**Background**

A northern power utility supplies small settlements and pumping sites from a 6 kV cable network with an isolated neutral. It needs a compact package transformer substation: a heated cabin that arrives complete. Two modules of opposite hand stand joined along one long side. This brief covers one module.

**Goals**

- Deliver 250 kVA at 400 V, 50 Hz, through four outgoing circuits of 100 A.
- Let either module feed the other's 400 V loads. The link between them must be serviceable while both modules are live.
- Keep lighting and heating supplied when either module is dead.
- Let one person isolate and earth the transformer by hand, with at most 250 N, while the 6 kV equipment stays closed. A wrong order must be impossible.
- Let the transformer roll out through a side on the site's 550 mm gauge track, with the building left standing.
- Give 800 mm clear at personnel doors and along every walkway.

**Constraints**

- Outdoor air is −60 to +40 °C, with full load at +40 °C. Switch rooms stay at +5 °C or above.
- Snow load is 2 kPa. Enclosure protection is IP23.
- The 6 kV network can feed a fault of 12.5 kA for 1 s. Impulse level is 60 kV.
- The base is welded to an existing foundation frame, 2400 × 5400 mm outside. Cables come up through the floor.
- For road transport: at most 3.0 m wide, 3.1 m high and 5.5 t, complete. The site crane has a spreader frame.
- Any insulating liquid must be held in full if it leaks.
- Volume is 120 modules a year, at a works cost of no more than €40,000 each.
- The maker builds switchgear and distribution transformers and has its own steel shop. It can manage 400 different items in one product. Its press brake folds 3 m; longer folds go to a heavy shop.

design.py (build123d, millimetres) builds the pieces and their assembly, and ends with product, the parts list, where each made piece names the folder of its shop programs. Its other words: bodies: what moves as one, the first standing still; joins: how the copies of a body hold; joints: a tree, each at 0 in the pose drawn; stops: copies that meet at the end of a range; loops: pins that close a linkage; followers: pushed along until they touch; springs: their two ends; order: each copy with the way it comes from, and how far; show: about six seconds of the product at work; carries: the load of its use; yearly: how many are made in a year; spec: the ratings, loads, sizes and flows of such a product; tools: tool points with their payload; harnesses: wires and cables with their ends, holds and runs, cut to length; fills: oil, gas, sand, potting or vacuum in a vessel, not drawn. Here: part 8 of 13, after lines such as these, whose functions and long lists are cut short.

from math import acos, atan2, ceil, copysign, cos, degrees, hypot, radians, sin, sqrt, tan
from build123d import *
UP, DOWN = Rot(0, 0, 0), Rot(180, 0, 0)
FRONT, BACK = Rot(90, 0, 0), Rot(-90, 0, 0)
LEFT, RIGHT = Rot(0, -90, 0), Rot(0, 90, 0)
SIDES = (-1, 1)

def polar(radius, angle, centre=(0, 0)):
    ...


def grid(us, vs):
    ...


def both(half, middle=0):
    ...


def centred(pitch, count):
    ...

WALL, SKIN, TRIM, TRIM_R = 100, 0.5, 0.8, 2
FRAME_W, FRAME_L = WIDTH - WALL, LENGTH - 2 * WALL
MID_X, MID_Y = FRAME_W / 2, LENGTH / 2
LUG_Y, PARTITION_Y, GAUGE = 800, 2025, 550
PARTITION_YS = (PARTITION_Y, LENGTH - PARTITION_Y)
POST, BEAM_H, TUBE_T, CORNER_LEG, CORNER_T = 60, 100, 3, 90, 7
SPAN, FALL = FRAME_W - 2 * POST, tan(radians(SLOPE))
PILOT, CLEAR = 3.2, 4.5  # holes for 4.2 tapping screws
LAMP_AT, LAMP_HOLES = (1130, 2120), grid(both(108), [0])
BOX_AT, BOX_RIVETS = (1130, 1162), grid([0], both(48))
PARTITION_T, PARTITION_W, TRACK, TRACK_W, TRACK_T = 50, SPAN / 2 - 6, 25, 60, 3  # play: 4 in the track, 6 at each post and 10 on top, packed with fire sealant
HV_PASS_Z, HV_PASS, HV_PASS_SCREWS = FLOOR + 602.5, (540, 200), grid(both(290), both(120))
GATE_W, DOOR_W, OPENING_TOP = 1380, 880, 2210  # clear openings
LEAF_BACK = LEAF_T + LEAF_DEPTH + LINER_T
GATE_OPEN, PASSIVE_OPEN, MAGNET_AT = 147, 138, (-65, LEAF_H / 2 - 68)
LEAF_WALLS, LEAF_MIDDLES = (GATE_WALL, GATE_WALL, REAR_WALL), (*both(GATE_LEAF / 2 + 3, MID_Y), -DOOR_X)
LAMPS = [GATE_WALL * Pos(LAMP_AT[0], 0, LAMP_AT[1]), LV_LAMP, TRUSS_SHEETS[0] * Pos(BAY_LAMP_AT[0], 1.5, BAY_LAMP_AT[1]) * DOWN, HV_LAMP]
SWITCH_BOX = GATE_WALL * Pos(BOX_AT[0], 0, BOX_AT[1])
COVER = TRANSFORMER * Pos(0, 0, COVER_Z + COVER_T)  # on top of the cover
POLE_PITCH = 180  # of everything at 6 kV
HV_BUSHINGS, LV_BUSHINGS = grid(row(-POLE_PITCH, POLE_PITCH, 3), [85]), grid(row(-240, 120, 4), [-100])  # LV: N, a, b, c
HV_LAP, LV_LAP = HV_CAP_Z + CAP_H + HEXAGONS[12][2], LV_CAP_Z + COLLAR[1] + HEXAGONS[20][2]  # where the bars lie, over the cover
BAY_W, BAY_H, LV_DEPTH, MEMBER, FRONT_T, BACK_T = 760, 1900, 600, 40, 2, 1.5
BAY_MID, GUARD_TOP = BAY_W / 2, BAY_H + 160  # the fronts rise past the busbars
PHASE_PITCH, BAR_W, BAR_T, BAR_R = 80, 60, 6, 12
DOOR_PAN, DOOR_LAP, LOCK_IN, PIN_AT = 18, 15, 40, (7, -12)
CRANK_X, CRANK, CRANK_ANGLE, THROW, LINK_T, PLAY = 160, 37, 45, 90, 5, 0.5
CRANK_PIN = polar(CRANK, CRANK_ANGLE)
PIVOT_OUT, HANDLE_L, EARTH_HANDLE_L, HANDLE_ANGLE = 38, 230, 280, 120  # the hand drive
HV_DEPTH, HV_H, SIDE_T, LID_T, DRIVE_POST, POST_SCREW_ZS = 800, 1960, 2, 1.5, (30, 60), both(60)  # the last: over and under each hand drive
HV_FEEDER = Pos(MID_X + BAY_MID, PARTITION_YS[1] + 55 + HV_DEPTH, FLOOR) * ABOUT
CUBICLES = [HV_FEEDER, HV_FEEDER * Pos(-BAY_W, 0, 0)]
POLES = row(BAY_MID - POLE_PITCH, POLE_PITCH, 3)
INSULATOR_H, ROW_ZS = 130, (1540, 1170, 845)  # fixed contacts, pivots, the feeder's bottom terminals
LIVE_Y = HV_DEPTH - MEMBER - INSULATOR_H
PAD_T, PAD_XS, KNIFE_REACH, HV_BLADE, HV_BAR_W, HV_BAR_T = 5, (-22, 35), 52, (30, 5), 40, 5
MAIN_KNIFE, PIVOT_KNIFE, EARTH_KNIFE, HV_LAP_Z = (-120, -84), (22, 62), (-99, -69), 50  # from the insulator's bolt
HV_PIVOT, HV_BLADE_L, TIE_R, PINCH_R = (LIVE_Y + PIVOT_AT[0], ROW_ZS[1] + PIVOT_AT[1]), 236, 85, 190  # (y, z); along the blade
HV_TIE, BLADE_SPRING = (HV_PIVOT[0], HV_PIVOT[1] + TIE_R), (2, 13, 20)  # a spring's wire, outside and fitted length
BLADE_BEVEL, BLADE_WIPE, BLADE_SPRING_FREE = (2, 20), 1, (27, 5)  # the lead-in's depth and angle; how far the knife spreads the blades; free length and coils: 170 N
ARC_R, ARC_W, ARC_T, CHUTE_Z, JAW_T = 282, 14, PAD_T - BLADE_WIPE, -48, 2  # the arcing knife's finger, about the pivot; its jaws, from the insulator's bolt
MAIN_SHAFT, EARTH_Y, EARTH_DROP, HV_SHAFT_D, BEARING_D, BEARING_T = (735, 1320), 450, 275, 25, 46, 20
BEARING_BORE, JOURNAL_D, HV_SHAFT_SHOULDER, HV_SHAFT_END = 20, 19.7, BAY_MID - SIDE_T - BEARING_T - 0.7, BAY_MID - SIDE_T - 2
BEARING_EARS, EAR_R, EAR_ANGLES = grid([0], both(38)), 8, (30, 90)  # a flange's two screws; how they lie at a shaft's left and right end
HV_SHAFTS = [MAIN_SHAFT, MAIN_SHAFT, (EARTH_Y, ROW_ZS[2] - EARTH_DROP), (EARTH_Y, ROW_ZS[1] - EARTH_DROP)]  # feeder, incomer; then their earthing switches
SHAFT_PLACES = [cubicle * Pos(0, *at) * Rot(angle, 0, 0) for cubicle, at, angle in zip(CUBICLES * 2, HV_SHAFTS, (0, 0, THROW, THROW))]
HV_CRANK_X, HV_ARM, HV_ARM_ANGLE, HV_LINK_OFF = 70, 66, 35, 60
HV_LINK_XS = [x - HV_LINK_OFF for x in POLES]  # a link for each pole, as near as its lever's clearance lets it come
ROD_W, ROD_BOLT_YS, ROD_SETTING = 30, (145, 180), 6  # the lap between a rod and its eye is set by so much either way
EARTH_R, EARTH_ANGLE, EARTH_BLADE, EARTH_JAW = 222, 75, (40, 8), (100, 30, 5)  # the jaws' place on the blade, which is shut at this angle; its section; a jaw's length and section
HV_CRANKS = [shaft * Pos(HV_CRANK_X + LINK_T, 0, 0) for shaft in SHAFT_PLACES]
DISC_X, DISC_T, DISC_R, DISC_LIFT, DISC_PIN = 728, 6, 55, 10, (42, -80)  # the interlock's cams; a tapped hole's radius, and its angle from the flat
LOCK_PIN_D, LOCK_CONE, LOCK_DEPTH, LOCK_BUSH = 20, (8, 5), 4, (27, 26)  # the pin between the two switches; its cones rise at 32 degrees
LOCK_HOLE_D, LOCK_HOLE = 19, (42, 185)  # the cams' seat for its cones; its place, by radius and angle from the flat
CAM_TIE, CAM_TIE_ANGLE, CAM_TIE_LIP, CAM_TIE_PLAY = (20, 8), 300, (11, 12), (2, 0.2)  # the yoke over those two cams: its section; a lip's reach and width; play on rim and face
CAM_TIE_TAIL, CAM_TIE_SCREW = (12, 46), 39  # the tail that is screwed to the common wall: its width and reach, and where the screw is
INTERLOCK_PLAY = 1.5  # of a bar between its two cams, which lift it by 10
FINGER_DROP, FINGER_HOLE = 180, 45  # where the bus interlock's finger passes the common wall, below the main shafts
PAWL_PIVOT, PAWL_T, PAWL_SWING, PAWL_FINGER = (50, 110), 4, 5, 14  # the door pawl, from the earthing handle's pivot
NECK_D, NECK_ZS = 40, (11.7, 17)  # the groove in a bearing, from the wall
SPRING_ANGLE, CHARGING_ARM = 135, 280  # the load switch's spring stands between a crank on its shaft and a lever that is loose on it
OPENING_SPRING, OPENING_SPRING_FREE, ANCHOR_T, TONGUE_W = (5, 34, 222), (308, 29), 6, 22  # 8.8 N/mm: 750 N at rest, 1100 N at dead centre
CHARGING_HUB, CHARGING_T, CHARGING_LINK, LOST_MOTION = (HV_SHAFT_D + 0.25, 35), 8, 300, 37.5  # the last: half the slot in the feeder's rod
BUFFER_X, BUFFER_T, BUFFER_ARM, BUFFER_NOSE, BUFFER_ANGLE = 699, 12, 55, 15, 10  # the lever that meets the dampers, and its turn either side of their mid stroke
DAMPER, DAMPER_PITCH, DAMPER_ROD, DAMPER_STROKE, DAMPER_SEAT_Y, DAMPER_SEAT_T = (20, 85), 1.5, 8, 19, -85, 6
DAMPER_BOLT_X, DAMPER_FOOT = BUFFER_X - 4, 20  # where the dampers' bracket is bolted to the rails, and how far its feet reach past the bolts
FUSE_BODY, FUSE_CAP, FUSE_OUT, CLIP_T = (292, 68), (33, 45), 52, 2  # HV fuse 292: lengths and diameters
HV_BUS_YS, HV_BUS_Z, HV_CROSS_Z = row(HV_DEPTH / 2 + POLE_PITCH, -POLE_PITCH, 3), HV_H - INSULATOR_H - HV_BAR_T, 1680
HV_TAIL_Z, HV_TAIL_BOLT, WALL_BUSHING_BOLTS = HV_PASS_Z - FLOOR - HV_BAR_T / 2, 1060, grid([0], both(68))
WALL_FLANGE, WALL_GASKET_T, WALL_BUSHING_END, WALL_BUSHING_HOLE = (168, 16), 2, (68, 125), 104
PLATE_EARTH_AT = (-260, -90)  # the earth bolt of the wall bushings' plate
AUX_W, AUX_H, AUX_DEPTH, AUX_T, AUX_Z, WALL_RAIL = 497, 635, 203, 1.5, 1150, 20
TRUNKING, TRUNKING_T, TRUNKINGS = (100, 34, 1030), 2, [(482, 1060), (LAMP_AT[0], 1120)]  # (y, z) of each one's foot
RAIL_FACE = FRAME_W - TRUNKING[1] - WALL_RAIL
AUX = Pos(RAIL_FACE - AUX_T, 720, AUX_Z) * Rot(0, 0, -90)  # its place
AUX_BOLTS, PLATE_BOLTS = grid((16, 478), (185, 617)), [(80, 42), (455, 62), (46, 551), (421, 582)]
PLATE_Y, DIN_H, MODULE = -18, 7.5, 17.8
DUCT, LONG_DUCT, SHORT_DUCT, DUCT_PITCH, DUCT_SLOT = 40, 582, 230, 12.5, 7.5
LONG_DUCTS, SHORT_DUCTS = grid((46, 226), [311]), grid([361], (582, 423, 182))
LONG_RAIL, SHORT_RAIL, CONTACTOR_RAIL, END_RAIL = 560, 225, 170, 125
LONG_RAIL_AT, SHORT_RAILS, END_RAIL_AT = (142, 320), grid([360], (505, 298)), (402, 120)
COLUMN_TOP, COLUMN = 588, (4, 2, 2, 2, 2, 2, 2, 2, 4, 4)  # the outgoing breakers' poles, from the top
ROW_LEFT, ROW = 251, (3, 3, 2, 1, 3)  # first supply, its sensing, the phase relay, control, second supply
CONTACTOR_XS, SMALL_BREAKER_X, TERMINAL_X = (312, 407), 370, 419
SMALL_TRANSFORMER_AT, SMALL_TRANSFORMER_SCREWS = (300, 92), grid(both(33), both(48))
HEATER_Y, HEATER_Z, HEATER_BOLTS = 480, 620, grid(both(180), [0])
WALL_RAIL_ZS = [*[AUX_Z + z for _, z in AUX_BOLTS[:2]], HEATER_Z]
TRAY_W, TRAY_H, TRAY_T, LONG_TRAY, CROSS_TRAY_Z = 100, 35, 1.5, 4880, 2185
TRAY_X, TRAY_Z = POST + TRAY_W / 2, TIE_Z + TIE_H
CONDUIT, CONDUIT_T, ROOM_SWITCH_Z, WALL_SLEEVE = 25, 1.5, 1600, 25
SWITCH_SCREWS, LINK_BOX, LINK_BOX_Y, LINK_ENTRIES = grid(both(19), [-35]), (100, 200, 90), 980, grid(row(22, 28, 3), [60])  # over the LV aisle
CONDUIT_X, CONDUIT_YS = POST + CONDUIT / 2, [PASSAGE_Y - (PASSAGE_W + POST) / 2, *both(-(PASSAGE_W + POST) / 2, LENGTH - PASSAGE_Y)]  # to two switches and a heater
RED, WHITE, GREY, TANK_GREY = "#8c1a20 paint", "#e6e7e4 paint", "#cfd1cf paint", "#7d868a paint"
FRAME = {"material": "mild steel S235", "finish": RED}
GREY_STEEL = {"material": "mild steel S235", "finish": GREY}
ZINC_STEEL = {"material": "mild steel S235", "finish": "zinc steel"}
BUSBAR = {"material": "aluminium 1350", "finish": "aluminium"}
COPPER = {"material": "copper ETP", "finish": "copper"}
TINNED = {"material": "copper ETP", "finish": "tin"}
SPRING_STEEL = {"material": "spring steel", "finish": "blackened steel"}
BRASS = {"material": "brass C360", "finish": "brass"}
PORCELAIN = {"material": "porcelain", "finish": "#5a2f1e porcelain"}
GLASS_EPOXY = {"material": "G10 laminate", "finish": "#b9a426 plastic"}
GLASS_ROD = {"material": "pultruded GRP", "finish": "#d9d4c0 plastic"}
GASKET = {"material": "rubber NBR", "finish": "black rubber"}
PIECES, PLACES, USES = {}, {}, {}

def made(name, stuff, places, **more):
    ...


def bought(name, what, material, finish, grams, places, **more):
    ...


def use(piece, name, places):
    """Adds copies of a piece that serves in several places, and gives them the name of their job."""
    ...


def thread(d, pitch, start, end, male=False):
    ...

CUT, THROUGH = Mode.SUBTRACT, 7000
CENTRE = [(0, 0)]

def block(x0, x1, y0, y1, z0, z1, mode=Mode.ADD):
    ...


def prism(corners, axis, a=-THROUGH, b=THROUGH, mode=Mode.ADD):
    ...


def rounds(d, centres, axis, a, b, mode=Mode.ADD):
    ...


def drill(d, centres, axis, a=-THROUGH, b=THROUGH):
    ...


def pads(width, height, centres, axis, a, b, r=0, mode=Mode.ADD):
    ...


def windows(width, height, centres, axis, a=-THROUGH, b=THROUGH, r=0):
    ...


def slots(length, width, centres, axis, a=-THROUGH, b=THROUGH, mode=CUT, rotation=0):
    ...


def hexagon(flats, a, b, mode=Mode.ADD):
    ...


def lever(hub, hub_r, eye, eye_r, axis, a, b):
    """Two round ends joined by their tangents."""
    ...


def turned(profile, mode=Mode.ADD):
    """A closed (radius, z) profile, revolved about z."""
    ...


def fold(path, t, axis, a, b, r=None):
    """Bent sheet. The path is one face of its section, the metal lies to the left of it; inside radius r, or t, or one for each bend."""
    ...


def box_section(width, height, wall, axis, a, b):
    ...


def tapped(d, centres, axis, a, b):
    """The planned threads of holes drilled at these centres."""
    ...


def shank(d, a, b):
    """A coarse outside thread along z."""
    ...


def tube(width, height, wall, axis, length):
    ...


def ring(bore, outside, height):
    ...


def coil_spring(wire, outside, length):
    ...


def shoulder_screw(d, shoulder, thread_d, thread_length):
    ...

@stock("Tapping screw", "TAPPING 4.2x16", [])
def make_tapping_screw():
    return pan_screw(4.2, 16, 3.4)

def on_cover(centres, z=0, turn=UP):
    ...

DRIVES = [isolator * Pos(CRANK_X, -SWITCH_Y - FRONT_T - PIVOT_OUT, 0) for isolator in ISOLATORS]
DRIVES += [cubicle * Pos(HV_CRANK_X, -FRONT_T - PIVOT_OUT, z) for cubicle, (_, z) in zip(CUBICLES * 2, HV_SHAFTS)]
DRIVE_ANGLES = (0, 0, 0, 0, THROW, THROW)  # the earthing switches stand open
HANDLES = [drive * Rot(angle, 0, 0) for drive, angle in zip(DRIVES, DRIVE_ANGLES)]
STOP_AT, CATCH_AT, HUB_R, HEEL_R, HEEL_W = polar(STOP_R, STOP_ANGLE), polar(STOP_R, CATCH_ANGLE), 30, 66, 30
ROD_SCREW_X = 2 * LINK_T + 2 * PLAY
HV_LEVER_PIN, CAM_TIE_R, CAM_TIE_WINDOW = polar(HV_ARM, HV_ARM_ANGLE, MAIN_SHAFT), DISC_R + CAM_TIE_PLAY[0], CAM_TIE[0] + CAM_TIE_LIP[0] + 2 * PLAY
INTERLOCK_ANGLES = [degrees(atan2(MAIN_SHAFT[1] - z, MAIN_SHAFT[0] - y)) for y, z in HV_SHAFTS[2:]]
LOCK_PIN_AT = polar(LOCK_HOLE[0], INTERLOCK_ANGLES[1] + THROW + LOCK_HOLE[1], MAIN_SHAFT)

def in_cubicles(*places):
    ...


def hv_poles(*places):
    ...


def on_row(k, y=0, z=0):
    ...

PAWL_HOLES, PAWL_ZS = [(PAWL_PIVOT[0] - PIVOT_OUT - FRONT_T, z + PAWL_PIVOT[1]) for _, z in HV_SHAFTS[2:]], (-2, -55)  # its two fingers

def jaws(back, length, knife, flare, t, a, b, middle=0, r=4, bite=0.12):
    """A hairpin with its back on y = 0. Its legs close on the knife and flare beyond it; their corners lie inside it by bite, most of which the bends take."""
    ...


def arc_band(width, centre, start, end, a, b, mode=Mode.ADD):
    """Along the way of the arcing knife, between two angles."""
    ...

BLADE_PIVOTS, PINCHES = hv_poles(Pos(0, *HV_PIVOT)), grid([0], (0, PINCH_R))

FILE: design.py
@bought("HV blade screw", "shoulder screw 8 x 30, M6, with locking patch", "steel", "zinc steel", 19, [seat * Pos(0, 0, BLADE_SPRING[2]) for seat in PLACES["Blade spring"]],
        threads=shank(6, -30, -36))
def make_hv_blade_screw():
    return shoulder_screw(8, 30, 6, 6)


@made("Arcing knife", COPPER, BLADE_PIVOTS[:3])
def make_arcing_knife():
    """Its root also keeps the two blades apart while they are open, and leaves them free to press on the thicker fixed knife."""
    with BuildPart() as p:
        arc_band(ARC_W, (0, 0), 88, 120, *both(ARC_T / 2, -BLADE_WIPE / 2))
        lever((0, PINCH_R - 30), 14, polar(ARC_R, 121), ARC_W / 2 + 1, "x", *both(ARC_T / 2, -BLADE_WIPE / 2))
    return p.part


@made("Blade spacer", BRASS, [pivot * Pos(-PAD_T / 2, 0, PINCH_R) * RIGHT for pivot in BLADE_PIVOTS[3:]])
def make_blade_spacer():
    return ring(8.2, 15, PAD_T - BLADE_WIPE)


@made("HV tie bar", GLASS_ROD, in_cubicles(Pos(BAY_MID, *HV_TIE) * RIGHT))
def make_hv_tie_bar():
    with BuildPart() as p:
        rounds(13.9, CENTRE, "z", -POLE_PITCH - HV_LINK_OFF - 20, POLE_PITCH + 15)
    return p.part


@made("HV push link", GLASS_EPOXY, in_cubicles(*[Pos(x, *HV_TIE) for x in HV_LINK_XS]))
def make_hv_push_link():
    """Bowed over the shaft. Each draws its own pole home, so that the tie bar gives less than 1 under the contacts' friction."""
    eye, knee = (HV_LEVER_PIN[0] - HV_TIE[0], HV_LEVER_PIN[1] - HV_TIE[1]), polar(32, 107, (MAIN_SHAFT[0] - HV_TIE[0], MAIN_SHAFT[1] - HV_TIE[1]))
    with BuildPart() as p:
        lever((0, 0), 14, knee, 16, "x", 0, LINK_T)
        lever(knee, 16, eye, 10, "x", 0, LINK_T)
        drill(14.2, CENTRE, "x")
        drill(8.2, [eye], "x")
    return p.part


@made("Switch shaft", ZINC_STEEL, [shaft * Pos(BAY_MID, 0, 0) * RIGHT for shaft in SHAFT_PLACES])
def make_switch_shaft():
    with BuildPart() as p:
        rounds(HV_SHAFT_D, CENTRE, "z", *both(HV_SHAFT_SHOULDER))
        rounds(JOURNAL_D, CENTRE, "z", *both(HV_SHAFT_END))
    return p.part


BEARINGS = [cubicle * Pos(x, *at) * Rot(angle, 0, 0) * turn for cubicle, at in zip(CUBICLES * 2, HV_SHAFTS)
            for x, angle, turn in zip((SIDE_T, BAY_W - SIDE_T), EAR_ANGLES, (RIGHT, LEFT))]


def bearing_flange(thick):
    with BuildPart() as p:
        for ear in BEARING_EARS:
            lever((0, 0), BEARING_D / 2 + 1, ear, EAR_R, "z", 0, thick)
    return p.part


@made("Shaft bearing", ZINC_STEEL, BEARINGS, threads=tapped(6, BEARING_EARS, "z", 0, NECK_ZS[0]))
def make_shaft_bearing():
    """A flange that is screwed to the side from without. With its four bearings unscrewed, a cubicle's pair of shafts lifts out."""
    with BuildPart() as p:
        add(bearing_flange(NECK_ZS[0]))
        rounds(NECK_D, CENTRE, "z", *NECK_ZS)  # guides the interlock bar
        rounds(BEARING_D, CENTRE, "z", NECK_ZS[1], BEARING_T)
        drill(BEARING_BORE, CENTRE, "z")
        drill(6, BEARING_EARS, "z")
    return p.part


use("M6x12 flange screw", "Bearing screw", [bearing * Pos(*ear, -SIDE_T) * DOWN for bearing in BEARINGS for ear in BEARING_EARS])


def shaft_lever(arm):
    with BuildPart() as p:
        lever((0, 0), 20, (arm, 0), 10, "x", 0, LINK_T)
        drill(HV_SHAFT_D + 0.2, CENTRE, "x")
        drill(6, [(arm, 0)], "x")
    return p.part


@made("HV crank", ZINC_STEEL, [], threads=tapped(6, [(CRANK, 0)], "x", LINK_T, 0))
def make_hv_crank():
    return shaft_lever(CRANK)


use("HV crank", "Rod crank", [crank * Rot(CRANK_ANGLE, 0, 0) for crank in HV_CRANKS])


@made("HV lever", ZINC_STEEL, in_cubicles(*[Pos(x - LINK_T - PLAY, *MAIN_SHAFT) * Rot(HV_ARM_ANGLE, 0, 0) for x in HV_LINK_XS]), threads=tapped(6, [(HV_ARM, 0)], "x", LINK_T, 0))
def make_hv_lever():
    return shaft_lever(HV_ARM)


use("M6 shoulder screw", "HV link screw", in_cubicles(*[Pos(x + LINK_T + PLAY, *HV_LEVER_PIN) * RIGHT for x in HV_LINK_XS]))


EARTH_BLADES = [shaft * Pos(BAY_MID, 0, 0) * Rot(EARTH_ANGLE, 0, 0) * Pos(0, 0, HV_SHAFT_D / 2) for shaft in SHAFT_PLACES[2:]]


@made("Earthing blade", ZINC_STEEL, EARTH_BLADES)
def make_earthing_blade():
    """A bail that is welded along the shaft, and shorts the three jaws. Its slots let each jaw be centred on its knife."""
    width, t = EARTH_BLADE
    with BuildPart() as p:
        pads(2 * POLE_PITCH + width, width, [(0, EARTH_R)], "z", 0, t, r=8)
        pads(width, EARTH_R + width / 2, grid(both(0.7 * POLE_PITCH), [(EARTH_R - width / 2) / 2]), "z", 0, t, r=8)
        slots(13, 9, grid(centred(POLE_PITCH, 3), [EARTH_R]), "z")
    return p.part


EARTH_JAWS = [blade * Pos(x, EARTH_R, 0) * FRONT for blade in EARTH_BLADES for x in centred(POLE_PITCH, 3)]


@made("Earthing jaw", TINNED, EARTH_JAWS)
def make_earthing_jaw():
    """Hard-drawn bar, sprung on the knife by EARTH_JAW_SET, and drawn tighter by a fault's current: 12.5 kA warm it by 10 K in 1 s."""
    length, width, t = EARTH_JAW
    with BuildPart() as p:
        jaws(38, length, PAD_T, (20, 3.5), t, *both(width / 2), r=t, bite=0.18)
        drill(9, CENTRE, "y", -t, 0)
    return p.part


use("M8x25 bolt", "Jaw bolt", [jaw * Pos(0, -EARTH_JAW[2], 0) * FRONT for jaw in EARTH_JAWS])
use("M8 washer nut", "Jaw nut", [jaw * Pos(0, EARTH_BLADE[1], 0) * BACK for jaw in EARTH_JAWS])

# The interlock: a bar lies between a cam on each shaft, and is so long that one of them must show it its flat.
INTERLOCK_SPANS = [hypot(MAIN_SHAFT[0] - y, MAIN_SHAFT[1] - z) for y, z in HV_SHAFTS[2:]]
INTERLOCKS = [cubicle * Pos(BAY_W - SIDE_T - (sum(NECK_ZS) - LINK_T) / 2, *at) * Rot(angle, 0, 0) for cubicle, at, angle in zip(CUBICLES, HV_SHAFTS[2:], INTERLOCK_ANGLES)]
DISCS = [shaft * Pos(DISC_X, 0, 0) * Rot(angle + way * THROW, 0, 0) for shaft, angle, way in zip(SHAFT_PLACES, INTERLOCK_ANGLES * 2, (1, 1, -1, -1))]
DISC_PINS = [disc * Pos(0, *polar(*DISC_PIN)) * LEFT for disc in DISCS]
LOCK_GAP = BAY_W - DISC_X - DISC_T  # from the common wall to the cams on either side of it
WALL_DISCS = [SHAFT_PLACES[0] * Pos(LOCK_GAP, 0, 0) * Rot(INTERLOCK_ANGLES[1], 0, 0), DISCS[2] * Pos(LOCK_GAP - DISC_X, 0, 0)]


@made("Interlock cam", ZINC_STEEL, DISCS + WALL_DISCS, threads=tapped(8, [polar(*DISC_PIN)], "x", 0, DISC_T))
def make_interlock_cam():
    with BuildPart() as p:
        rounds(2 * DISC_R, CENTRE, "x", 0, DISC_T)
        block(0, DISC_T, DISC_R - DISC_LIFT, DISC_R, *both(DISC_R), CUT)
        drill(HV_SHAFT_D + 0.2, CENTRE, "x")
        drill(8, [polar(*DISC_PIN)], "x")
        drill(LOCK_HOLE_D, [polar(*LOCK_HOLE)], "x")
    return p.part


def interlock_bar(span, strap=None):
    """A fork at each end, and between them a strap whose folded ends bear on the cams."""
    low, high = DISC_R - DISC_LIFT, span - DISC_R - INTERLOCK_PLAY
    fork = [(-22, NECK_D / 2 + 0.2), (-22, 30), (85, 30), (110, 15)]
    with BuildPart() as p:
        for end, way in ((0, 1), (span, -1)):
            half = [(end + way * y, z) for y, z in [(DISC_R + 13, fork[0][1]), *fork]]
            prism(half + [(y, -z) for y, z in half[::-1]], "x", -LINK_T, 0)
        fold(strap or [(-26, low), (0, low), (0, high), (-26, high)], LINK_T, "z", -15, 15)
    return p.part


@made("Feeder interlock bar", ZINC_STEEL, INTERLOCKS[:1])
def make_feeder_interlock_bar():
    return interlock_bar(INTERLOCK_SPANS[0])


@made("Incomer interlock bar", ZINC_STEEL, INTERLOCKS[1:])
def make_incomer_interlock_bar():
    """Its lug lies over the bus interlock's finger."""
    skew = INTERLOCK_ANGLES[0] - INTERLOCK_ANGLES[1]
    lug = [polar(across, skew + 90, polar(up - FINGER_DROP, skew, (INTERLOCK_SPANS[1], 0))) for up, across in ((PLAY, 40), (PLAY, -15), (20, -15), (60, 28))]
    with BuildPart() as p:
        add(interlock_bar(INTERLOCK_SPANS[1]))
        prism(lug, "x", -LINK_T, 0)
    return p.part


@made("Bus interlock bar", ZINC_STEEL, [INTERLOCKS[0] * Pos(2 * SIDE_T + sum(NECK_ZS) - BAY_W, 0, 0)])
def make_bus_interlock_bar():
    """Earthing the feeder lifts the incomer's bar through the common wall. So the feeder's door opens only on a dead bus, and the incomer then stays open."""
    span, low = INTERLOCK_SPANS[0], DISC_R - DISC_LIFT + LINK_T
    high = span - FINGER_DROP
    with BuildPart() as p:
        pads(150, 66, [(high + 35, 0)], "x", -LINK_T, 0, r=10)  # a frame round the finger
        windows(66, NECK_D, [(high + 13, 0)], "x")
        add(interlock_bar(span, [(26 - LINK_T, low), (0, low), (0, high), (-44, high)]))
    return p.part


LOCK_PIN = HV_FEEDER * Pos(0, *LOCK_PIN_AT) * RIGHT
LOCK_BUSH_SIDE = [(LOCK_BUSH[0] + step, z) for step, z in ((0, LOCK_BUSH[1] / 2), (0, -SIDE_T), (6, -SIDE_T), (6, -LOCK_BUSH[1] / 2))]


@made("Lock bush", GREY_STEEL, [LOCK_PIN * DOWN])
def make_lock_bush():
    """Its collar is welded on the feeder's side of the common wall."""
    with BuildPart() as p:
        turned([*grid([LOCK_PIN_D / 2], both(LOCK_BUSH[1] / 2)), *[(d / 2, z) for d, z in LOCK_BUSH_SIDE]])
    return p.part


LOCK_PIN_L = 2 * LOCK_GAP + LOCK_DEPTH - PLAY
LOCK_PIN_SIDE = [(LOCK_PIN_D - 0.2 - 2 * cone, z) for cone, z in ((LOCK_CONE[0], 0), (0, LOCK_CONE[1]), (0, LOCK_PIN_L - LOCK_CONE[1]), (LOCK_CONE[0], LOCK_PIN_L))]


@made("Lock pin", ZINC_STEEL, [LOCK_PIN * Pos(0, 0, -LOCK_GAP - LOCK_DEPTH)])
def make_lock_pin():
    """Too long to leave both cams: the incomer, which breaks no load, can be moved only while the feeder's load switch is open."""
    with BuildPart() as p:
        turned([(0, 0), *[(d / 2, z) for d, z in LOCK_PIN_SIDE], (0, LOCK_PIN_L)])
    return p.part


CAM_TIE_AT = HV_FEEDER * Pos(0, *MAIN_SHAFT) * Rot(CAM_TIE_ANGLE, 0, 0) * Pos(0, CAM_TIE_R, 0)
CAM_TIE_TAP = 4, [(CAM_TIE_SCREW, 0)], "x", -SIDE_T, -SIDE_T - CAM_TIE_TAIL[0]


@made("Cam tie", ZINC_STEEL, [CAM_TIE_AT], threads=tapped(*CAM_TIE_TAP))
def make_cam_tie():
    """Passes the common wall beside the lock pin. Its lips reach behind both cams, so that the pin's cones can't wedge them apart: 3 kN spread it by 0.1."""
    (back, t), (reach, lip), gap = CAM_TIE, CAM_TIE_LIP, 2 * (LOCK_GAP + DISC_T + CAM_TIE_PLAY[1])
    with BuildPart() as p:
        pads(gap + 2 * lip, back + reach, [(0, (back - reach) / 2)], "z", *both(t / 2), r=3)
        windows(gap, 2 * reach, [(0, -reach)], "z", r=1.5)
        block(*CAM_TIE_TAP[3:], 0, CAM_TIE_TAIL[1], *both(t / 2))
        drill(*CAM_TIE_TAP)
    return p.part


use("M4x10 screw", "Cam tie screw", [CAM_TIE_AT * Pos(SIDE_T, CAM_TIE_SCREW, 0) * RIGHT])


PAWLS = [drive * Pos(PLAY, *PAWL_PIVOT) for drive in DRIVES[4:]]


@made("Door pawl", ZINC_STEEL, PAWLS)
def make_door_pawl():
    """The shut door's tab holds its lower finger in. When the door opens, the tail's weight swings the upper one into the earthing handle's notch."""
    (y, z), swing, drop = PAWL_PIVOT, radians(PAWL_SWING), 185
    spine = (drop * sin(swing) + PIVOT_OUT + FRONT_T - y) / cos(swing)  # its foot ends the swing on the front
    with BuildPart() as p:
        block(0, PAWL_T, spine, spine + 24, -drop, 0)
        pads(170, 44, [(76, -10)], "x", 0, PAWL_T, r=9)
        prism([(-9, -4), (spine, -32), (-9, -32)], "x", mode=CUT)
        for tip, level in zip((HUB_R + 3.5, PIVOT_OUT - DOOR_PAN), PAWL_ZS):
            block(0, PAWL_T, tip - y, spine, *both(PAWL_FINGER / 2, level - z))
        drill(8.2, CENTRE, "x")
    return p.part


use("M6 shoulder screw", "Pawl screw", [pawl * Pos(LINK_T + PLAY, 0, 0) * RIGHT for pawl in PAWLS])
use("M8x10 washer bolt", "Braid bolt", DISC_PINS[2:])


# The load switch makes and breaks from stored energy. The handle turns the charging lever against the shaft's sense, and so squeezes the spring between them
# while the shaft stays on its stop. Only in the handle's last 27 degrees does the end of the slot in its rod take the shaft along, which forces the main
# contacts apart while the arcing contacts still carry the current. The spring has then passed dead centre: it throws the shaft to its other stop with 30 J,
# and holds it there with 28 Nm. The shaft's crank runs ahead in the slot, so the hand can't slow it and isn't struck. Closing is the same in reverse.
SNAP = SHAFT_PLACES[0]
SPRING_CRANK_X, CHARGING_CRANK_X = LOCK_GAP + DISC_T, HV_CRANK_X - PLAY
SPRING_X, CHARGING_X = SPRING_CRANK_X + 1.5 * LINK_T + PLAY, CHARGING_CRANK_X - CHARGING_T
SPRING_REACH, SPRING_TILT = hypot(CRANK, CHARGING_ARM), degrees(atan2(CRANK, CHARGING_ARM))
CHARGER = SNAP * Rot(SPRING_ANGLE + THROW, 0, 0)
SPRING_ROD = SNAP * Pos(SPRING_X, *polar(CRANK, SPRING_ANGLE)) * Rot(SPRING_ANGLE + SPRING_TILT, 0, 0)
CHARGING_PINS = [(CRANK_PIN[0] - CHARGING_LINK, CRANK_PIN[1]), polar(CRANK, -CRANK_ANGLE)]  # on the rod, and on the charging crank
use("HV crank", "Spring crank", [SNAP * Pos(SPRING_CRANK_X, 0, 0) * Rot(SPRING_ANGLE, 0, 0)])
use("HV crank", "Charging crank", [SNAP * Pos(CHARGING_CRANK_X, 0, 0) * Rot(-CRANK_ANGLE, 0, 0)])


@made("Charging hub", ZINC_STEEL, [SNAP * Pos(SPRING_CRANK_X + LINK_T + PLAY, 0, 0) * RIGHT])
def make_charging_hub():
    """Turns on the greased shaft, between its two cranks."""
    return ring(*CHARGING_HUB, CHARGING_CRANK_X - SPRING_CRANK_X - LINK_T - PLAY)


@made("Charging lever", ZINC_STEEL, [CHARGER * Pos(CHARGING_X, 0, 0)])
def make_charging_lever():
    with BuildPart() as p:
        lever((0, 0), 28, (CHARGING_ARM, 0), 26, "x", 0, CHARGING_T)
        drill(CHARGING_HUB[1] + 0.2, CENTRE, "x")
    return p.part


@made("Charging link", ZINC_STEEL, [HV_CRANKS[0]], threads=tapped(6, CHARGING_PINS[:1], "x", LINK_T, 0))
def make_charging_link():
    """Bowed under the shaft's crank."""
    knee = (-10, -40)
    with BuildPart() as p:
        for pin in CHARGING_PINS:
            lever(knee, 15, pin, 11, "x", 0, LINK_T)
        for d, pin in zip((6, 8.2), CHARGING_PINS):
            drill(d, [pin], "x")
    return p.part


use("M6 shoulder screw", "Charging screw", [HV_CRANKS[0] * Pos(x, *pin) * RIGHT for x, pin in zip((ROD_SCREW_X, LINK_T + PLAY), CHARGING_PINS)])


@made("Spring rod", ZINC_STEEL, [SPRING_ROD])
def make_spring_rod():
    seat, shoulder, tip = SPRING_REACH - OPENING_SPRING[2], OPENING_SPRING[1] / 2 + 1, SPRING_REACH + OPENING_SPRING_FREE[0] - OPENING_SPRING[2] + 10
    edge = [(11, 0), (shoulder, seat - 10), (shoulder, seat), (TONGUE_W / 2, seat), (TONGUE_W / 2, tip - 6), (TONGUE_W / 2 - 3, tip)]
    with BuildPart() as p:
        prism(edge + [(-y, z) for y, z in edge[::-1]], "x", *both(LINK_T / 2))
        rounds(22, CENTRE, "x", *both(LINK_T / 2))
        drill(8.2, CENTRE, "x")
        drill(5, [(0, SPRING_REACH + ANCHOR_T + 3)], "x")  # a fitter's pin here holds the spring squeezed until the pivot is in
    return p.part


@made("Opening spring", SPRING_STEEL, [SPRING_ROD * Pos(0, 0, SPRING_REACH - OPENING_SPRING[2])])
def make_opening_spring():
    """It also throws the switch shut."""
    return coil_spring(*OPENING_SPRING)


@made("Spring anchor", ZINC_STEEL, [CHARGER * Pos(SPRING_X, CHARGING_ARM, 0)])
def make_spring_anchor():
    """Folded to a ridge: the spring rests on one flank with the switch shut, and rocks over to the other."""
    slot = [polar(depth, -SPRING_TILT, polar(TONGUE_W / 2 + 2.5, 90 - SPRING_TILT)) for depth in (-ANCHOR_T, 2 * ANCHOR_T)]
    with BuildPart() as p:
        fold([polar(24, 90 - SPRING_TILT), (0, 0), polar(24, SPRING_TILT - 90)], ANCHOR_T, "x", -OPENING_SPRING[1] / 2, CHARGING_X - SPRING_X)
        prism(slot + [(y, -z) for y, z in slot[::-1]], "x", *both(LINK_T / 2 + PLAY), CUT)
    return p.part


use("M6 shoulder screw", "Spring pivot", [SPRING_ROD * Pos(LINK_T / 2 + PLAY, 0, 0) * RIGHT])

# A damper takes the shaft's last 20 degrees each way. Its body is the shaft's stop, and is set by its thread.
DAMPER_ZS, DAMPER_Y = both(BUFFER_ARM - 0.5), -BUFFER_ARM * sin(radians(BUFFER_ANGLE)) - BUFFER_NOSE
DAMPERS, DAMPERS_OUT = [SNAP * Pos(BUFFER_X, DAMPER_Y, z) * FRONT for z in DAMPER_ZS], (0, DAMPER_STROKE)  # for closing and for opening
SHOCK_ABSORBER = "self-compensating hydraulic shock absorber M20x1.5, stroke 19, 40 J, with return spring, end stop and lock nut"


@made("Buffer lever", {"material": "structural steel S355", "finish": "zinc steel"}, [SNAP * Pos(BUFFER_X, 0, 0)])
def make_buffer_lever():
    with BuildPart() as p:
        for angle in (-90 - BUFFER_ANGLE, 90 + BUFFER_ANGLE - THROW):
            lever((0, 0), 18, polar(BUFFER_ARM, angle), BUFFER_NOSE, "x", *both(BUFFER_T / 2))
        rounds(2 * HV_SHAFT_D, CENTRE, "x", *both(BUFFER_T / 2))
        drill(HV_SHAFT_D + 0.2, CENTRE, "x")
    return p.part


@made("Damper bracket", GREY_STEEL, [SNAP * Pos(BUFFER_X, DAMPER_SEAT_Y, 0)], threads=[thread(DAMPER[0], DAMPER_PITCH, (0, 0, z), (0, DAMPER_SEAT_T, z)) for z in DAMPER_ZS])
def make_damper_bracket():
    """Bridges the shaft from one insulator rail to the next, and stands on each with a foot."""
    (top, foot), web, reach = (z - MAIN_SHAFT[1] for z in ROW_ZS[:2]), DISC_X - BUFFER_X - 2, LIVE_Y + INSULATOR_H - MAIN_SHAFT[0] - DAMPER_SEAT_Y
    bolts = grid([DAMPER_BOLT_X - BUFFER_X], (top, foot))
    with BuildPart() as p:
        fold([(-16, 0), (web, 0), (web, reach), (-16, reach)], DAMPER_SEAT_T, "z", foot - DAMPER_FOOT, top + DAMPER_FOOT)
        windows(2 * (reach - 42), top - foot - 130, [(reach, (top + foot) / 2)], "x", r=10)
        windows(2 * (DAMPER_FOOT + 5), 2 * (DAMPER_FOOT + 5), grid([0], (top, foot)), "x", r=4)  # lets a socket reach the bolts
        drill(DAMPER[0], grid([0], DAMPER_ZS), "y", 0, DAMPER_SEAT_T)
        drill(9, bolts, "y")
    return p.part


use("M8x16 bolt", "Damper bolt", [HV_FEEDER * Pos(DAMPER_BOLT_X, -DAMPER_SEAT_T, 0) * on_row(k, INSULATOR_H) * FRONT for k in range(2)])


@bought("Damper body", SHOCK_ABSORBER, "steel", "blackened steel", 160, DAMPERS, threads=[thread(DAMPER[0], DAMPER_PITCH, (0, 0, 0), (0, 0, DAMPER_Y - DAMPER_SEAT_Y), True)])
def make_damper_body():
    (d, length), seat = DAMPER, DAMPER_Y - DAMPER_SEAT_Y
    with BuildPart() as p:
        rounds(d, CENTRE, "z", 0, length - 8)
        hexagon(16, length - 8, length)
        hexagon(24, seat, seat + 6)
        drill(DAMPER_ROD + 0.1, CENTRE, "z", 0, 2 * DAMPER_STROKE + PLAY)
    return p.part


@bought("Damper rod", SHOCK_ABSORBER, "steel", "chrome", 15, [damper * Pos(0, 0, -out) for damper, out in zip(DAMPERS, DAMPERS_OUT)])
def make_damper_rod():
    with BuildPart() as p:
        rounds(DAMPER_ROD, CENTRE, "z", 0, 2 * DAMPER_STROKE)
    return p.part


# Each rod is bolted to its eye through slots. The lap is tightened with the switch fully shut and the handle latched, which takes up the frame's errors.
HV_ROD_EYES = [grip * Pos(LINK_T + PLAY, *CRANK_PIN) * Rot(-angle, 0, 0) for grip, angle in zip(HANDLES[2:], DRIVE_ANGLES[2:])]
HV_RODS, ROD_BOLTS = [eye * Pos(LINK_T, 0, 0) for eye in HV_ROD_EYES], grid(ROD_BOLT_YS, [0])


@made("HV rod eye", ZINC_STEEL, HV_ROD_EYES)
def make_hv_rod_eye():
    edge = [(0, 9), (72, 9), (90, ROD_W / 2), (ROD_BOLT_YS[1] + 18, ROD_W / 2)]
    with BuildPart() as p:
        prism([(y, -z) for y, z in edge] + edge[::-1], "x", 0, LINK_T)
        rounds(18, CENTRE, "x", 0, LINK_T)
        drill(8.2, CENTRE, "x")
        drill(11, ROD_BOLTS, "x")
    return p.part


def drive_rod(shaft_y, lost=0):
    """About the handle's pin. Folded to an angle, so that it bears the 2.7 kN of a firm push on the handle more than twice."""
    length, start, top, flange = shaft_y + FRONT_T + PIVOT_OUT, ROD_BOLT_YS[0] - 22, 26, 20
    with BuildPart() as p:
        lever((length - lost - 60, 0), 11, (length + lost, 0), 11, "x", 0, LINK_T)
        fold([(flange, top), (0, top), (0, -ROD_W / 2)], LINK_T, "y", start, length - lost - 40)
        slots(11 + 2 * ROD_SETTING, 11, ROD_BOLTS, "x")
        if lost:
            slots(8.2 + 2 * lost, 8.2, [(length, 0)], "x")
        drill(8.2, [(length - CHARGING_LINK if lost else length, 0)], "x")
    return p.part


@made("Load switch rod", ZINC_STEEL, HV_RODS[:1])
def make_load_switch_rod():
    return drive_rod(MAIN_SHAFT[0], LOST_MOTION)


@made("Main rod", ZINC_STEEL, HV_RODS[1:2])
def make_main_rod():
    return drive_rod(MAIN_SHAFT[0])


@made("Earthing rod", ZINC_STEEL, HV_RODS[2:])
def make_earthing_rod():
    return drive_rod(EARTH_Y)


use("M10x25 washer bolt", "Rod lap bolt", [rod * Pos(LINK_T, *at) * RIGHT for rod in HV_RODS for at in ROD_BOLTS])  # 45 Nm each: the lap holds 7 kN
use("M10 washer nut", "Rod lap nut", [eye * Pos(0, *at) * LEFT for eye in HV_ROD_EYES for at in ROD_BOLTS])


@made("Fuse clip", {"material": "phosphor bronze", "finish": "tin"}, hv_poles(on_row(1, -PAD_T), on_row(2, -PAD_T))[:6])
def make_fuse_clip():
    """HV clips 292: each jaw is curved a little tighter than the 45 cap, and sprung 1.6 on it. Four jaws hold three times the fuse's weight by friction."""
    axis, lean = PAD_T - FUSE_OUT, radians(15)
    waist = (FUSE_CAP[1] / 2 - 0.04) / cos(lean)
    neck = waist - 10 * tan(lean)
    jaw = [(waist + 2, axis - 22), (neck, axis - 10), (waist, axis), (neck, axis + 10), (neck, -CLIP_T)]
    radii = [4, FUSE_CAP[1] / 2 - 1.5, 4, 4]
    with BuildPart() as p:
        fold([(-x, y) for x, y in jaw] + jaw[::-1], CLIP_T, "z", -15, 15, r=radii + radii[::-1])
        drill(11, CENTRE, "y", -CLIP_T, 0)
    return p.part


HV_FUSES = hv_poles(on_row(2, -FUSE_OUT, (FUSE_CAP[0] + FUSE_BODY[0]) / 2))[:3]


@bought("HV fuse", "HV fuse link 7.2 kV 50 A, 292", "porcelain", "#e9e4d6 porcelain", 2300, HV_FUSES)
def make_hv_fuse():
    with BuildPart() as p:
        rounds(FUSE_CAP[1], CENTRE, "z", *both(FUSE_BODY[0] / 2 + FUSE_CAP[0]))
        rounds(FUSE_BODY[1], CENTRE, "z", *both(FUSE_BODY[0] / 2))
    return p.part


HV_RISERS = hv_poles(on_row(0, -PAD_T, HV_LAP_Z))


def hv_riser(phase):
    """It crosses 145 under the other phases, and ends flat under its own bar."""
    lap, out = ROW_ZS[0] + HV_LAP_Z, -POLE_PITCH * phase
    crossing = [(0, HV_CROSS_Z - lap), (out, HV_CROSS_Z - lap)] if phase else []
    with BuildPart() as p:
        fold([(0, -20), *crossing, (out, HV_BUS_Z - lap), (HV_BUS_YS[phase] - HV_BAR_W / 2 - LIVE_Y + PAD_T, HV_BUS_Z - lap)], HV_BAR_T, "x", *both(HV_BAR_W / 2), BAR_R)
        drill(11, CENTRE, "y")
    return p.part


@made("HV riser A", BUSBAR, HV_RISERS[0::3])
def make_hv_riser_a():
    return hv_riser(0)


@made("HV riser B", BUSBAR, HV_RISERS[1::3])
def make_hv_riser_b():
    return hv_riser(1)


@made("HV riser C", BUSBAR, HV_RISERS[2::3])
def make_hv_riser_c():
    return hv_riser(2)


@made("HV busbar", BUSBAR, [HV_FEEDER * Pos(x - BAY_MID, y, HV_BUS_Z) for x, y in zip(POLES, HV_BUS_YS)])
def make_hv_busbar():
    """Lies flat under an insulator near the middle of its load: 12.5 kA give 940 N/m, 51 MPa here and under 90 in the risers."""
    with BuildPart() as p:
        pads(BAY_W + HV_BAR_W, HV_BAR_W, CENTRE, "z", 0, HV_BAR_T, r=6)
        drill(11, grid(centred(POLE_PITCH, 3), [0]), "z")
    return p.part


@made("HV tail", BUSBAR, [HV_FEEDER * Pos(x, LIVE_Y, HV_TAIL_Z) for x in POLES])
def make_hv_tail():
    lap, reach = ROW_ZS[2] - HV_LAP_Z - HV_TAIL_Z, HV_TAIL_BOLT - LIVE_Y
    with BuildPart() as p:
        fold([(0, lap + 20), (0, 0), (reach + 20, 0)], HV_BAR_T, "x", *both(HV_BAR_W / 2), BAR_R)
        drill(11, [(0, lap)], "y")
        drill(11, [(0, reach)], "z")
    return p.part


HV_TAIL_LAPS = [HV_FEEDER * Pos(x, HV_TAIL_BOLT, HV_TAIL_Z + HV_BAR_T) for x in POLES]
HV_PASS_PLATE = Pos(MID_X, PARTITION_YS[1] - PARTITION_T / 2, HV_PASS_Z)
WALL_BUSHINGS = [HV_PASS_PLATE * Pos(x - BAY_MID, -4 - WALL_GASKET_T, 0) * FRONT for x in POLES]

PLATE_TAPS = [(x - BAY_MID + u, v) for x in POLES for u, v in WALL_BUSHING_BOLTS]


@made("HV transformer bar", BUSBAR, HV_TAIL_LAPS)
def make_hv_transformer_bar():
    _, reach, top = (HV_TAIL_LAPS[1].inverse() * COVER * Pos(*HV_BUSHINGS[1], HV_LAP)).position
    with BuildPart() as p:
        fold([(-20, 0), (50, 0), (50, top), (reach + 20, top)], HV_BAR_T, "x", *both(HV_BAR_W / 2), BAR_R)
        drill(11, CENTRE, "z")
        drill(13.5, [(0, reach)], "z")
    return p.part


# The face under each lap's bolt head, and the thickness that the bolt grips.
HV_LAPS = [(place * Pos(0, -HV_BAR_T, 0) * FRONT, HV_BAR_T + PAD_T) for place in HV_RISERS]
HV_LAPS += [(place * FRONT, HV_BAR_T + PAD_T) for place in hv_poles(on_row(2, -PAD_T, -HV_LAP_Z))[:3]]
HV_LAPS += [(place * Pos(0, 0, HV_BAR_T), 2 * HV_BAR_T) for place in HV_TAIL_LAPS]


use("M10x25 washer bolt", "HV lap bolt", [place for place, _ in HV_LAPS])
use("M10 washer nut", "HV lap nut", [place * Pos(0, 0, -grip) * DOWN for place, grip in HV_LAPS])
use("M12 washer nut", "HV bar nut", on_cover(HV_BUSHINGS, HV_LAP + HV_BAR_T))


@made("HV pass plate", GREY_STEEL, [HV_PASS_PLATE], threads=tapped(10, PLATE_TAPS, "y", -4, 0) + tapped(6, HV_PASS_SCREWS, "y", 0, -4) + tapped(8, [PLATE_EARTH_AT], "y", -4, 0))
def make_hv_pass_plate():
    with BuildPart() as p:
        pads(HV_PASS[0] + 70, HV_PASS[1] + 70, CENTRE, "y", -4, 0, r=6)
        drill(WALL_BUSHING_HOLE, grid(centred(POLE_PITCH, 3), [0]), "y")
        drill(10, PLATE_TAPS, "y")
        drill(6, HV_PASS_SCREWS, "y")
        drill(8, [PLATE_EARTH_AT], "y")
    return p.part


use("M8x10 washer bolt", "Plate earth bolt", [HV_PASS_PLATE * Pos(PLATE_EARTH_AT[0], -4, PLATE_EARTH_AT[1]) * FRONT])  # on a bare patch


@made("Wall bushing", PORCELAIN, WALL_BUSHINGS)
def make_wall_bushing():
    (flange, t), (end, reach) = WALL_FLANGE, WALL_BUSHING_END

    def ribs(*heights):
        return [corner for z in heights for corner in ((39, z - 10), (49, z - 4), (49, z + 4), (39, z + 10))]
    with BuildPart() as p:
        turned([(22, -180), (end / 2, -180), *ribs(-155, -120, -85), (49, -60), (49, 0), (flange / 2, 0), (flange / 2, t), (49, t),
                *ribs(45, 75, 105), (end / 2, reach), (22, reach)])
        drill(12, WALL_BUSHING_BOLTS, "z")
    return p.part


@made("Wall gasket", GASKET, [WALL_BUSHINGS[1]])
def make_wall_gasket():
    """Beds the three porcelain flanges."""
    with BuildPart() as p:
        slots(2 * POLE_PITCH + WALL_FLANGE[0], WALL_FLANGE[0], CENTRE, "z", -WALL_GASKET_T, 0, Mode.ADD)
        drill(WALL_BUSHING_HOLE, grid(centred(POLE_PITCH, 3), [0]), "z")
        drill(11, PLATE_TAPS, "z")
    return p.part


@made("Bushing cap", {"material": "GPO-3 laminate", "finish": "#a5352c plastic"}, [place * Pos(0, 0, WALL_BUSHING_END[1]) for place in WALL_BUSHINGS])
def make_bushing_cap():
    """Is cemented on where the bar lies: it keeps the bar off the porcelain, and shuts the bore toward the transformer."""
    with BuildPart() as p:
        rounds(WALL_BUSHING_END[0], CENTRE, "z", 0, 5)
        windows(HV_BAR_W + 4, HV_BAR_T + 1, CENTRE, "z", r=2.5)
    return p.part


use("M10x25 washer bolt", "Wall bushing bolt", [place * Pos(u, v, WALL_FLANGE[1]) for place in WALL_BUSHINGS for u, v in WALL_BUSHING_BOLTS])  # tightened to 10 Nm: 25 MPa on the porcelain


# ======================================================================== auxiliary cabinet and room services
def on_plate(x, z, out=0):
    return AUX * Pos(x, PLATE_Y - out, z)


def along_rail(start, widths):
    """The places of devices that stand side by side from start along its x."""
    return [start * Pos(MODULE * (sum(widths[:k]) + width / 2), 0, 0) for k, width in enumerate(widths)]


def fixings(length):
    return grid(both(25 * (length // 50 - 0.5)), [0])


COLUMN_PLACES = along_rail(on_plate(LONG_RAIL_AT[0], COLUMN_TOP, DIN_H) * RIGHT, COLUMN)
ROW_PLACES = along_rail(on_plate(ROW_LEFT, SHORT_RAILS[0][1], DIN_H), ROW)
MODULES = [*zip(COLUMN, COLUMN_PLACES), *[(ROW[k], ROW_PLACES[k]) for k in (0, 1, 3, 4)], (2, on_plate(SMALL_BREAKER_X, END_RAIL_AT[1], DIN_H))]
# Each screw in the mounting plate: (x, z) and the thickness under its head.
DUCT_FIXINGS = [(x, z + u, 2) for x, z in LONG_DUCTS for u, _ in fixings(LONG_DUCT)] + [(x + u, z, 2) for x, z in SHORT_DUCTS for u, _ in fixings(SHORT_DUCT)]
PLATE_FIXINGS = DUCT_FIXINGS + [(LONG_RAIL_AT[0], LONG_RAIL_AT[1] + u, 1) for u, _ in fixings(LONG_RAIL)]
PLATE_FIXINGS += [(x + u, z, 1) for (x, z), length in (*zip(SHORT_RAILS, (SHORT_RAIL, CONTACTOR_RAIL)), (END_RAIL_AT, END_RAIL)) for u, _ in fixings(length)]
PLATE_FIXINGS += [(SMALL_TRANSFORMER_AT[0] + u, SMALL_TRANSFORMER_AT[1] + v, 2) for u, v in SMALL_TRANSFORMER_SCREWS]
HEATER_BAY = (PARTITION_YS[1] + BEAM_H / 2, CONDUIT_YS[2] - POST / 2)
HEATERS = [Pos(RAIL_FACE, HEATER_Y, HEATER_Z) * Rot(0, 0, -90), Pos(POST, sum(HEATER_BAY) / 2, HEATER_Z) * Rot(0, 0, 90)]
RAIL_START = WALL + CORNER_T
WALL_RAIL_HOLES = grid([(AUX * Pos(x, 0, 0)).position.Y - RAIL_START for x, _ in AUX_BOLTS[::2]] + [HEATER_Y + u - RAIL_START for u, _ in HEATER_BOLTS], [0])


def wall_rail(start, end, holes):
    with BuildPart() as p:
        box_section(WALL_RAIL, MEMBER, TUBE_T, "y", start, end)
        drill(6, holes, "x", -WALL_RAIL, 0)
    return p.part


@made("Wall rail", GREY_STEEL, [Pos(RAIL_FACE + WALL_RAIL / 2, RAIL_START, z) for z in WALL_RAIL_ZS], threads=tapped(6, WALL_RAIL_HOLES, "x", -WALL_RAIL / 2, TUBE_T - WALL_RAIL / 2))
def make_wall_rail():
    return wall_rail(0, PARTITION_Y - BEAM_H / 2 - RAIL_START, WALL_RAIL_HOLES)


@made("Heater rail", GREY_STEEL, [HEATERS[1] * Pos(0, WALL_RAIL / 2, 0) * Rot(0, 0, 90)], threads=tapped(6, HEATER_BOLTS, "x", -WALL_RAIL / 2, TUBE_T - WALL_RAIL / 2))
def make_heater_rail():
    return wall_rail(*both((HEATER_BAY[1] - HEATER_BAY[0]) / 2), HEATER_BOLTS)


@bought("Wall trunking", "self-adhesive cable trunking 100 x 34 x 1030 with its lid", "PVC", "#dcd6bd plastic", 750, [Pos(FRAME_W, y, z) for y, z in TRUNKINGS])
def make_wall_trunking():
    width, depth, length = TRUNKING
    with BuildPart() as p:
        pads(depth, width, [(-depth / 2, 0)], "z", 0, length, r=2)
        windows(depth - 2 * TRUNKING_T, width - 2 * TRUNKING_T, [(-depth / 2, 0)], "z")
        drill(WALL_SLEEVE + 5, grid([0], [z - TRUNKINGS[1][1] for _, z in (BOX_AT, LAMP_AT)]), "x", -TRUNKING_T, 0)
    return p.part


@bought("Wall sleeve", "rigid conduit 25 x 1.5, 100 long", "PVC", "#b5b5ad plastic", 15, [fitting * BACK for fitting in (SWITCH_BOX, LAMPS[0])])
def make_wall_sleeve():
    return ring(WALL_SLEEVE - 3, WALL_SLEEVE - 0.1, WALL)


TRAY_SLOT, TRAY_SLOT_PITCH = (12, 32), 250


def tray(length, holes=()):
    """Cables are tied to the bridges between its pairs of slots."""
    half, bridges = TRAY_W / 2, centred(TRAY_SLOT_PITCH, int(length // TRAY_SLOT_PITCH))
    with BuildPart() as p:
        fold([(-half, TRAY_H), (-half, 0), (half, 0), (half, TRAY_H)], TRAY_T, "y", *both(length / 2))
        windows(*TRAY_SLOT, grid(both(14), bridges), "z", r=5)
        drill(CONDUIT - 6, grid([CONDUIT_X - TRAY_X], holes), "z")
    return p.part


@bought("Long tray", "perforated steel cable tray 100 x 35 x 4880", "steel", GREY, 9200, [Pos(TRAY_X, MID_Y, TRAY_Z)])
def make_long_tray():
    return tray(LONG_TRAY, [y - MID_Y for y in CONDUIT_YS])


@bought("Cross tray", "perforated steel cable tray 100 x 35 x 2280 with end brackets and a drop-out", "steel", GREY, 4400, [Pos(MID_X, TRUNKINGS[0][0], CROSS_TRAY_Z) * Rot(0, 0, 90)])
def make_cross_tray():
    with BuildPart() as p:
        add(tray(SPAN))
        windows(TRAY_W + 2, 60, [(0, -SPAN / 2)], "z", 0, 10)
        for side in SIDES:
            pads(90, 50, [(TRAY_W / 2 + 45 - TRAY_T, 35)], "y", side * SPAN / 2, side * (SPAN / 2 - TRAY_T))
    return p.part


@bought("Link box", "weld-on steel terminal box 200 x 100 x 90 with 14 terminals 10 mm2 and four glands, IP54", "steel", GREY, 1300, [Pos(TRAY_X + TRAY_W / 2, LINK_BOX_Y, TRAY_Z)])
def make_link_box():
    """The twin's cables are connected here on site; the roof fan is fed from its back."""
    width, length, height = LINK_BOX
    with BuildPart() as p:
        block(0, width, 0, length, 0, height)
        pads(length + 4, height + 4, [(length / 2, height / 2)], "x", width - 12, width + 2, r=3)
        rounds(26, LINK_ENTRIES, "y", -16, 0)
        drill(19, LINK_ENTRIES, "y", -16, 0)
        rounds(26, LINK_ENTRIES[:1], "y", length, length + 16)
        drill(19, LINK_ENTRIES[:1], "y", length, length + 16)
    return p.part


@made("Switch conduit", FRAME, [Pos(CONDUIT_X, y, ROOM_SWITCH_Z) for y in CONDUIT_YS[:2]])
def make_switch_conduit():
    return tube(CONDUIT, CONDUIT, CONDUIT_T, "z", TRAY_Z - ROOM_SWITCH_Z)


@made("Heater conduit", FRAME, [Pos(CONDUIT_X, CONDUIT_YS[2], HEATER_Z)])
def make_heater_conduit():
    return tube(CONDUIT, CONDUIT, CONDUIT_T, "z", TRAY_Z - HEATER_Z)


@bought("Room switch", "surface light switch 230 V 10 A IP44", "ABS", "#b5b5ad plastic", 80, [Pos(POST, y, ROOM_SWITCH_Z) for y in CONDUIT_YS[:2]])
def make_room_switch():
    with BuildPart() as p:
        pads(56, 70, [(0, -35)], "x", 0, 36, r=6)
        pads(28, 36, [(0, -35)], "x", 36, 40, r=3)
        windows(18, 18, [(CONDUIT / 2, 0)], "z", -12, 0)
        drill(CLEAR, SWITCH_SCREWS, "x")
        drill(9, SWITCH_SCREWS, "x", 4, 40)
    return p.part

use("M4x10 screw", "Switch screw", [place * Pos(4, u, v) * RIGHT for place in PLACES["Room switch"] for u, v in SWITCH_SCREWS])


DOOR_CONTACTS = [wall * Pos(middle + MAGNET_AT[0], LEAF_BACK, OPENING_TOP - 15) * Rot(0, 0, -90) for wall, middle in zip(LEAF_WALLS, LEAF_MIDDLES)]


@bought("Door contact", "self-adhesive reed contact 24 V 0.1 A, for a gap of 35, with loop terminals", "ABS", "white plastic", 25, DOOR_CONTACTS)
def make_door_contact():
    with BuildPart() as p:
        pads(50, 30, CENTRE, "x", -6, 6, r=2)
    return p.part


@made("Cabinet shell", GREY_STEEL, [AUX])
def make_cabinet_shell():
    front = FRONT_T - AUX_DEPTH
    with BuildPart() as p:
        fold([(0, front), (0, 0), (AUX_W, 0), (AUX_W, front)], AUX_T, "z", 0, AUX_H)
        windows(2 * FRONT_T, 2 * FRONT_T, grid([front], (0, AUX_H)), "x")  # clears the front's bends
        drill(6.6, AUX_BOLTS, "y")
    return p.part
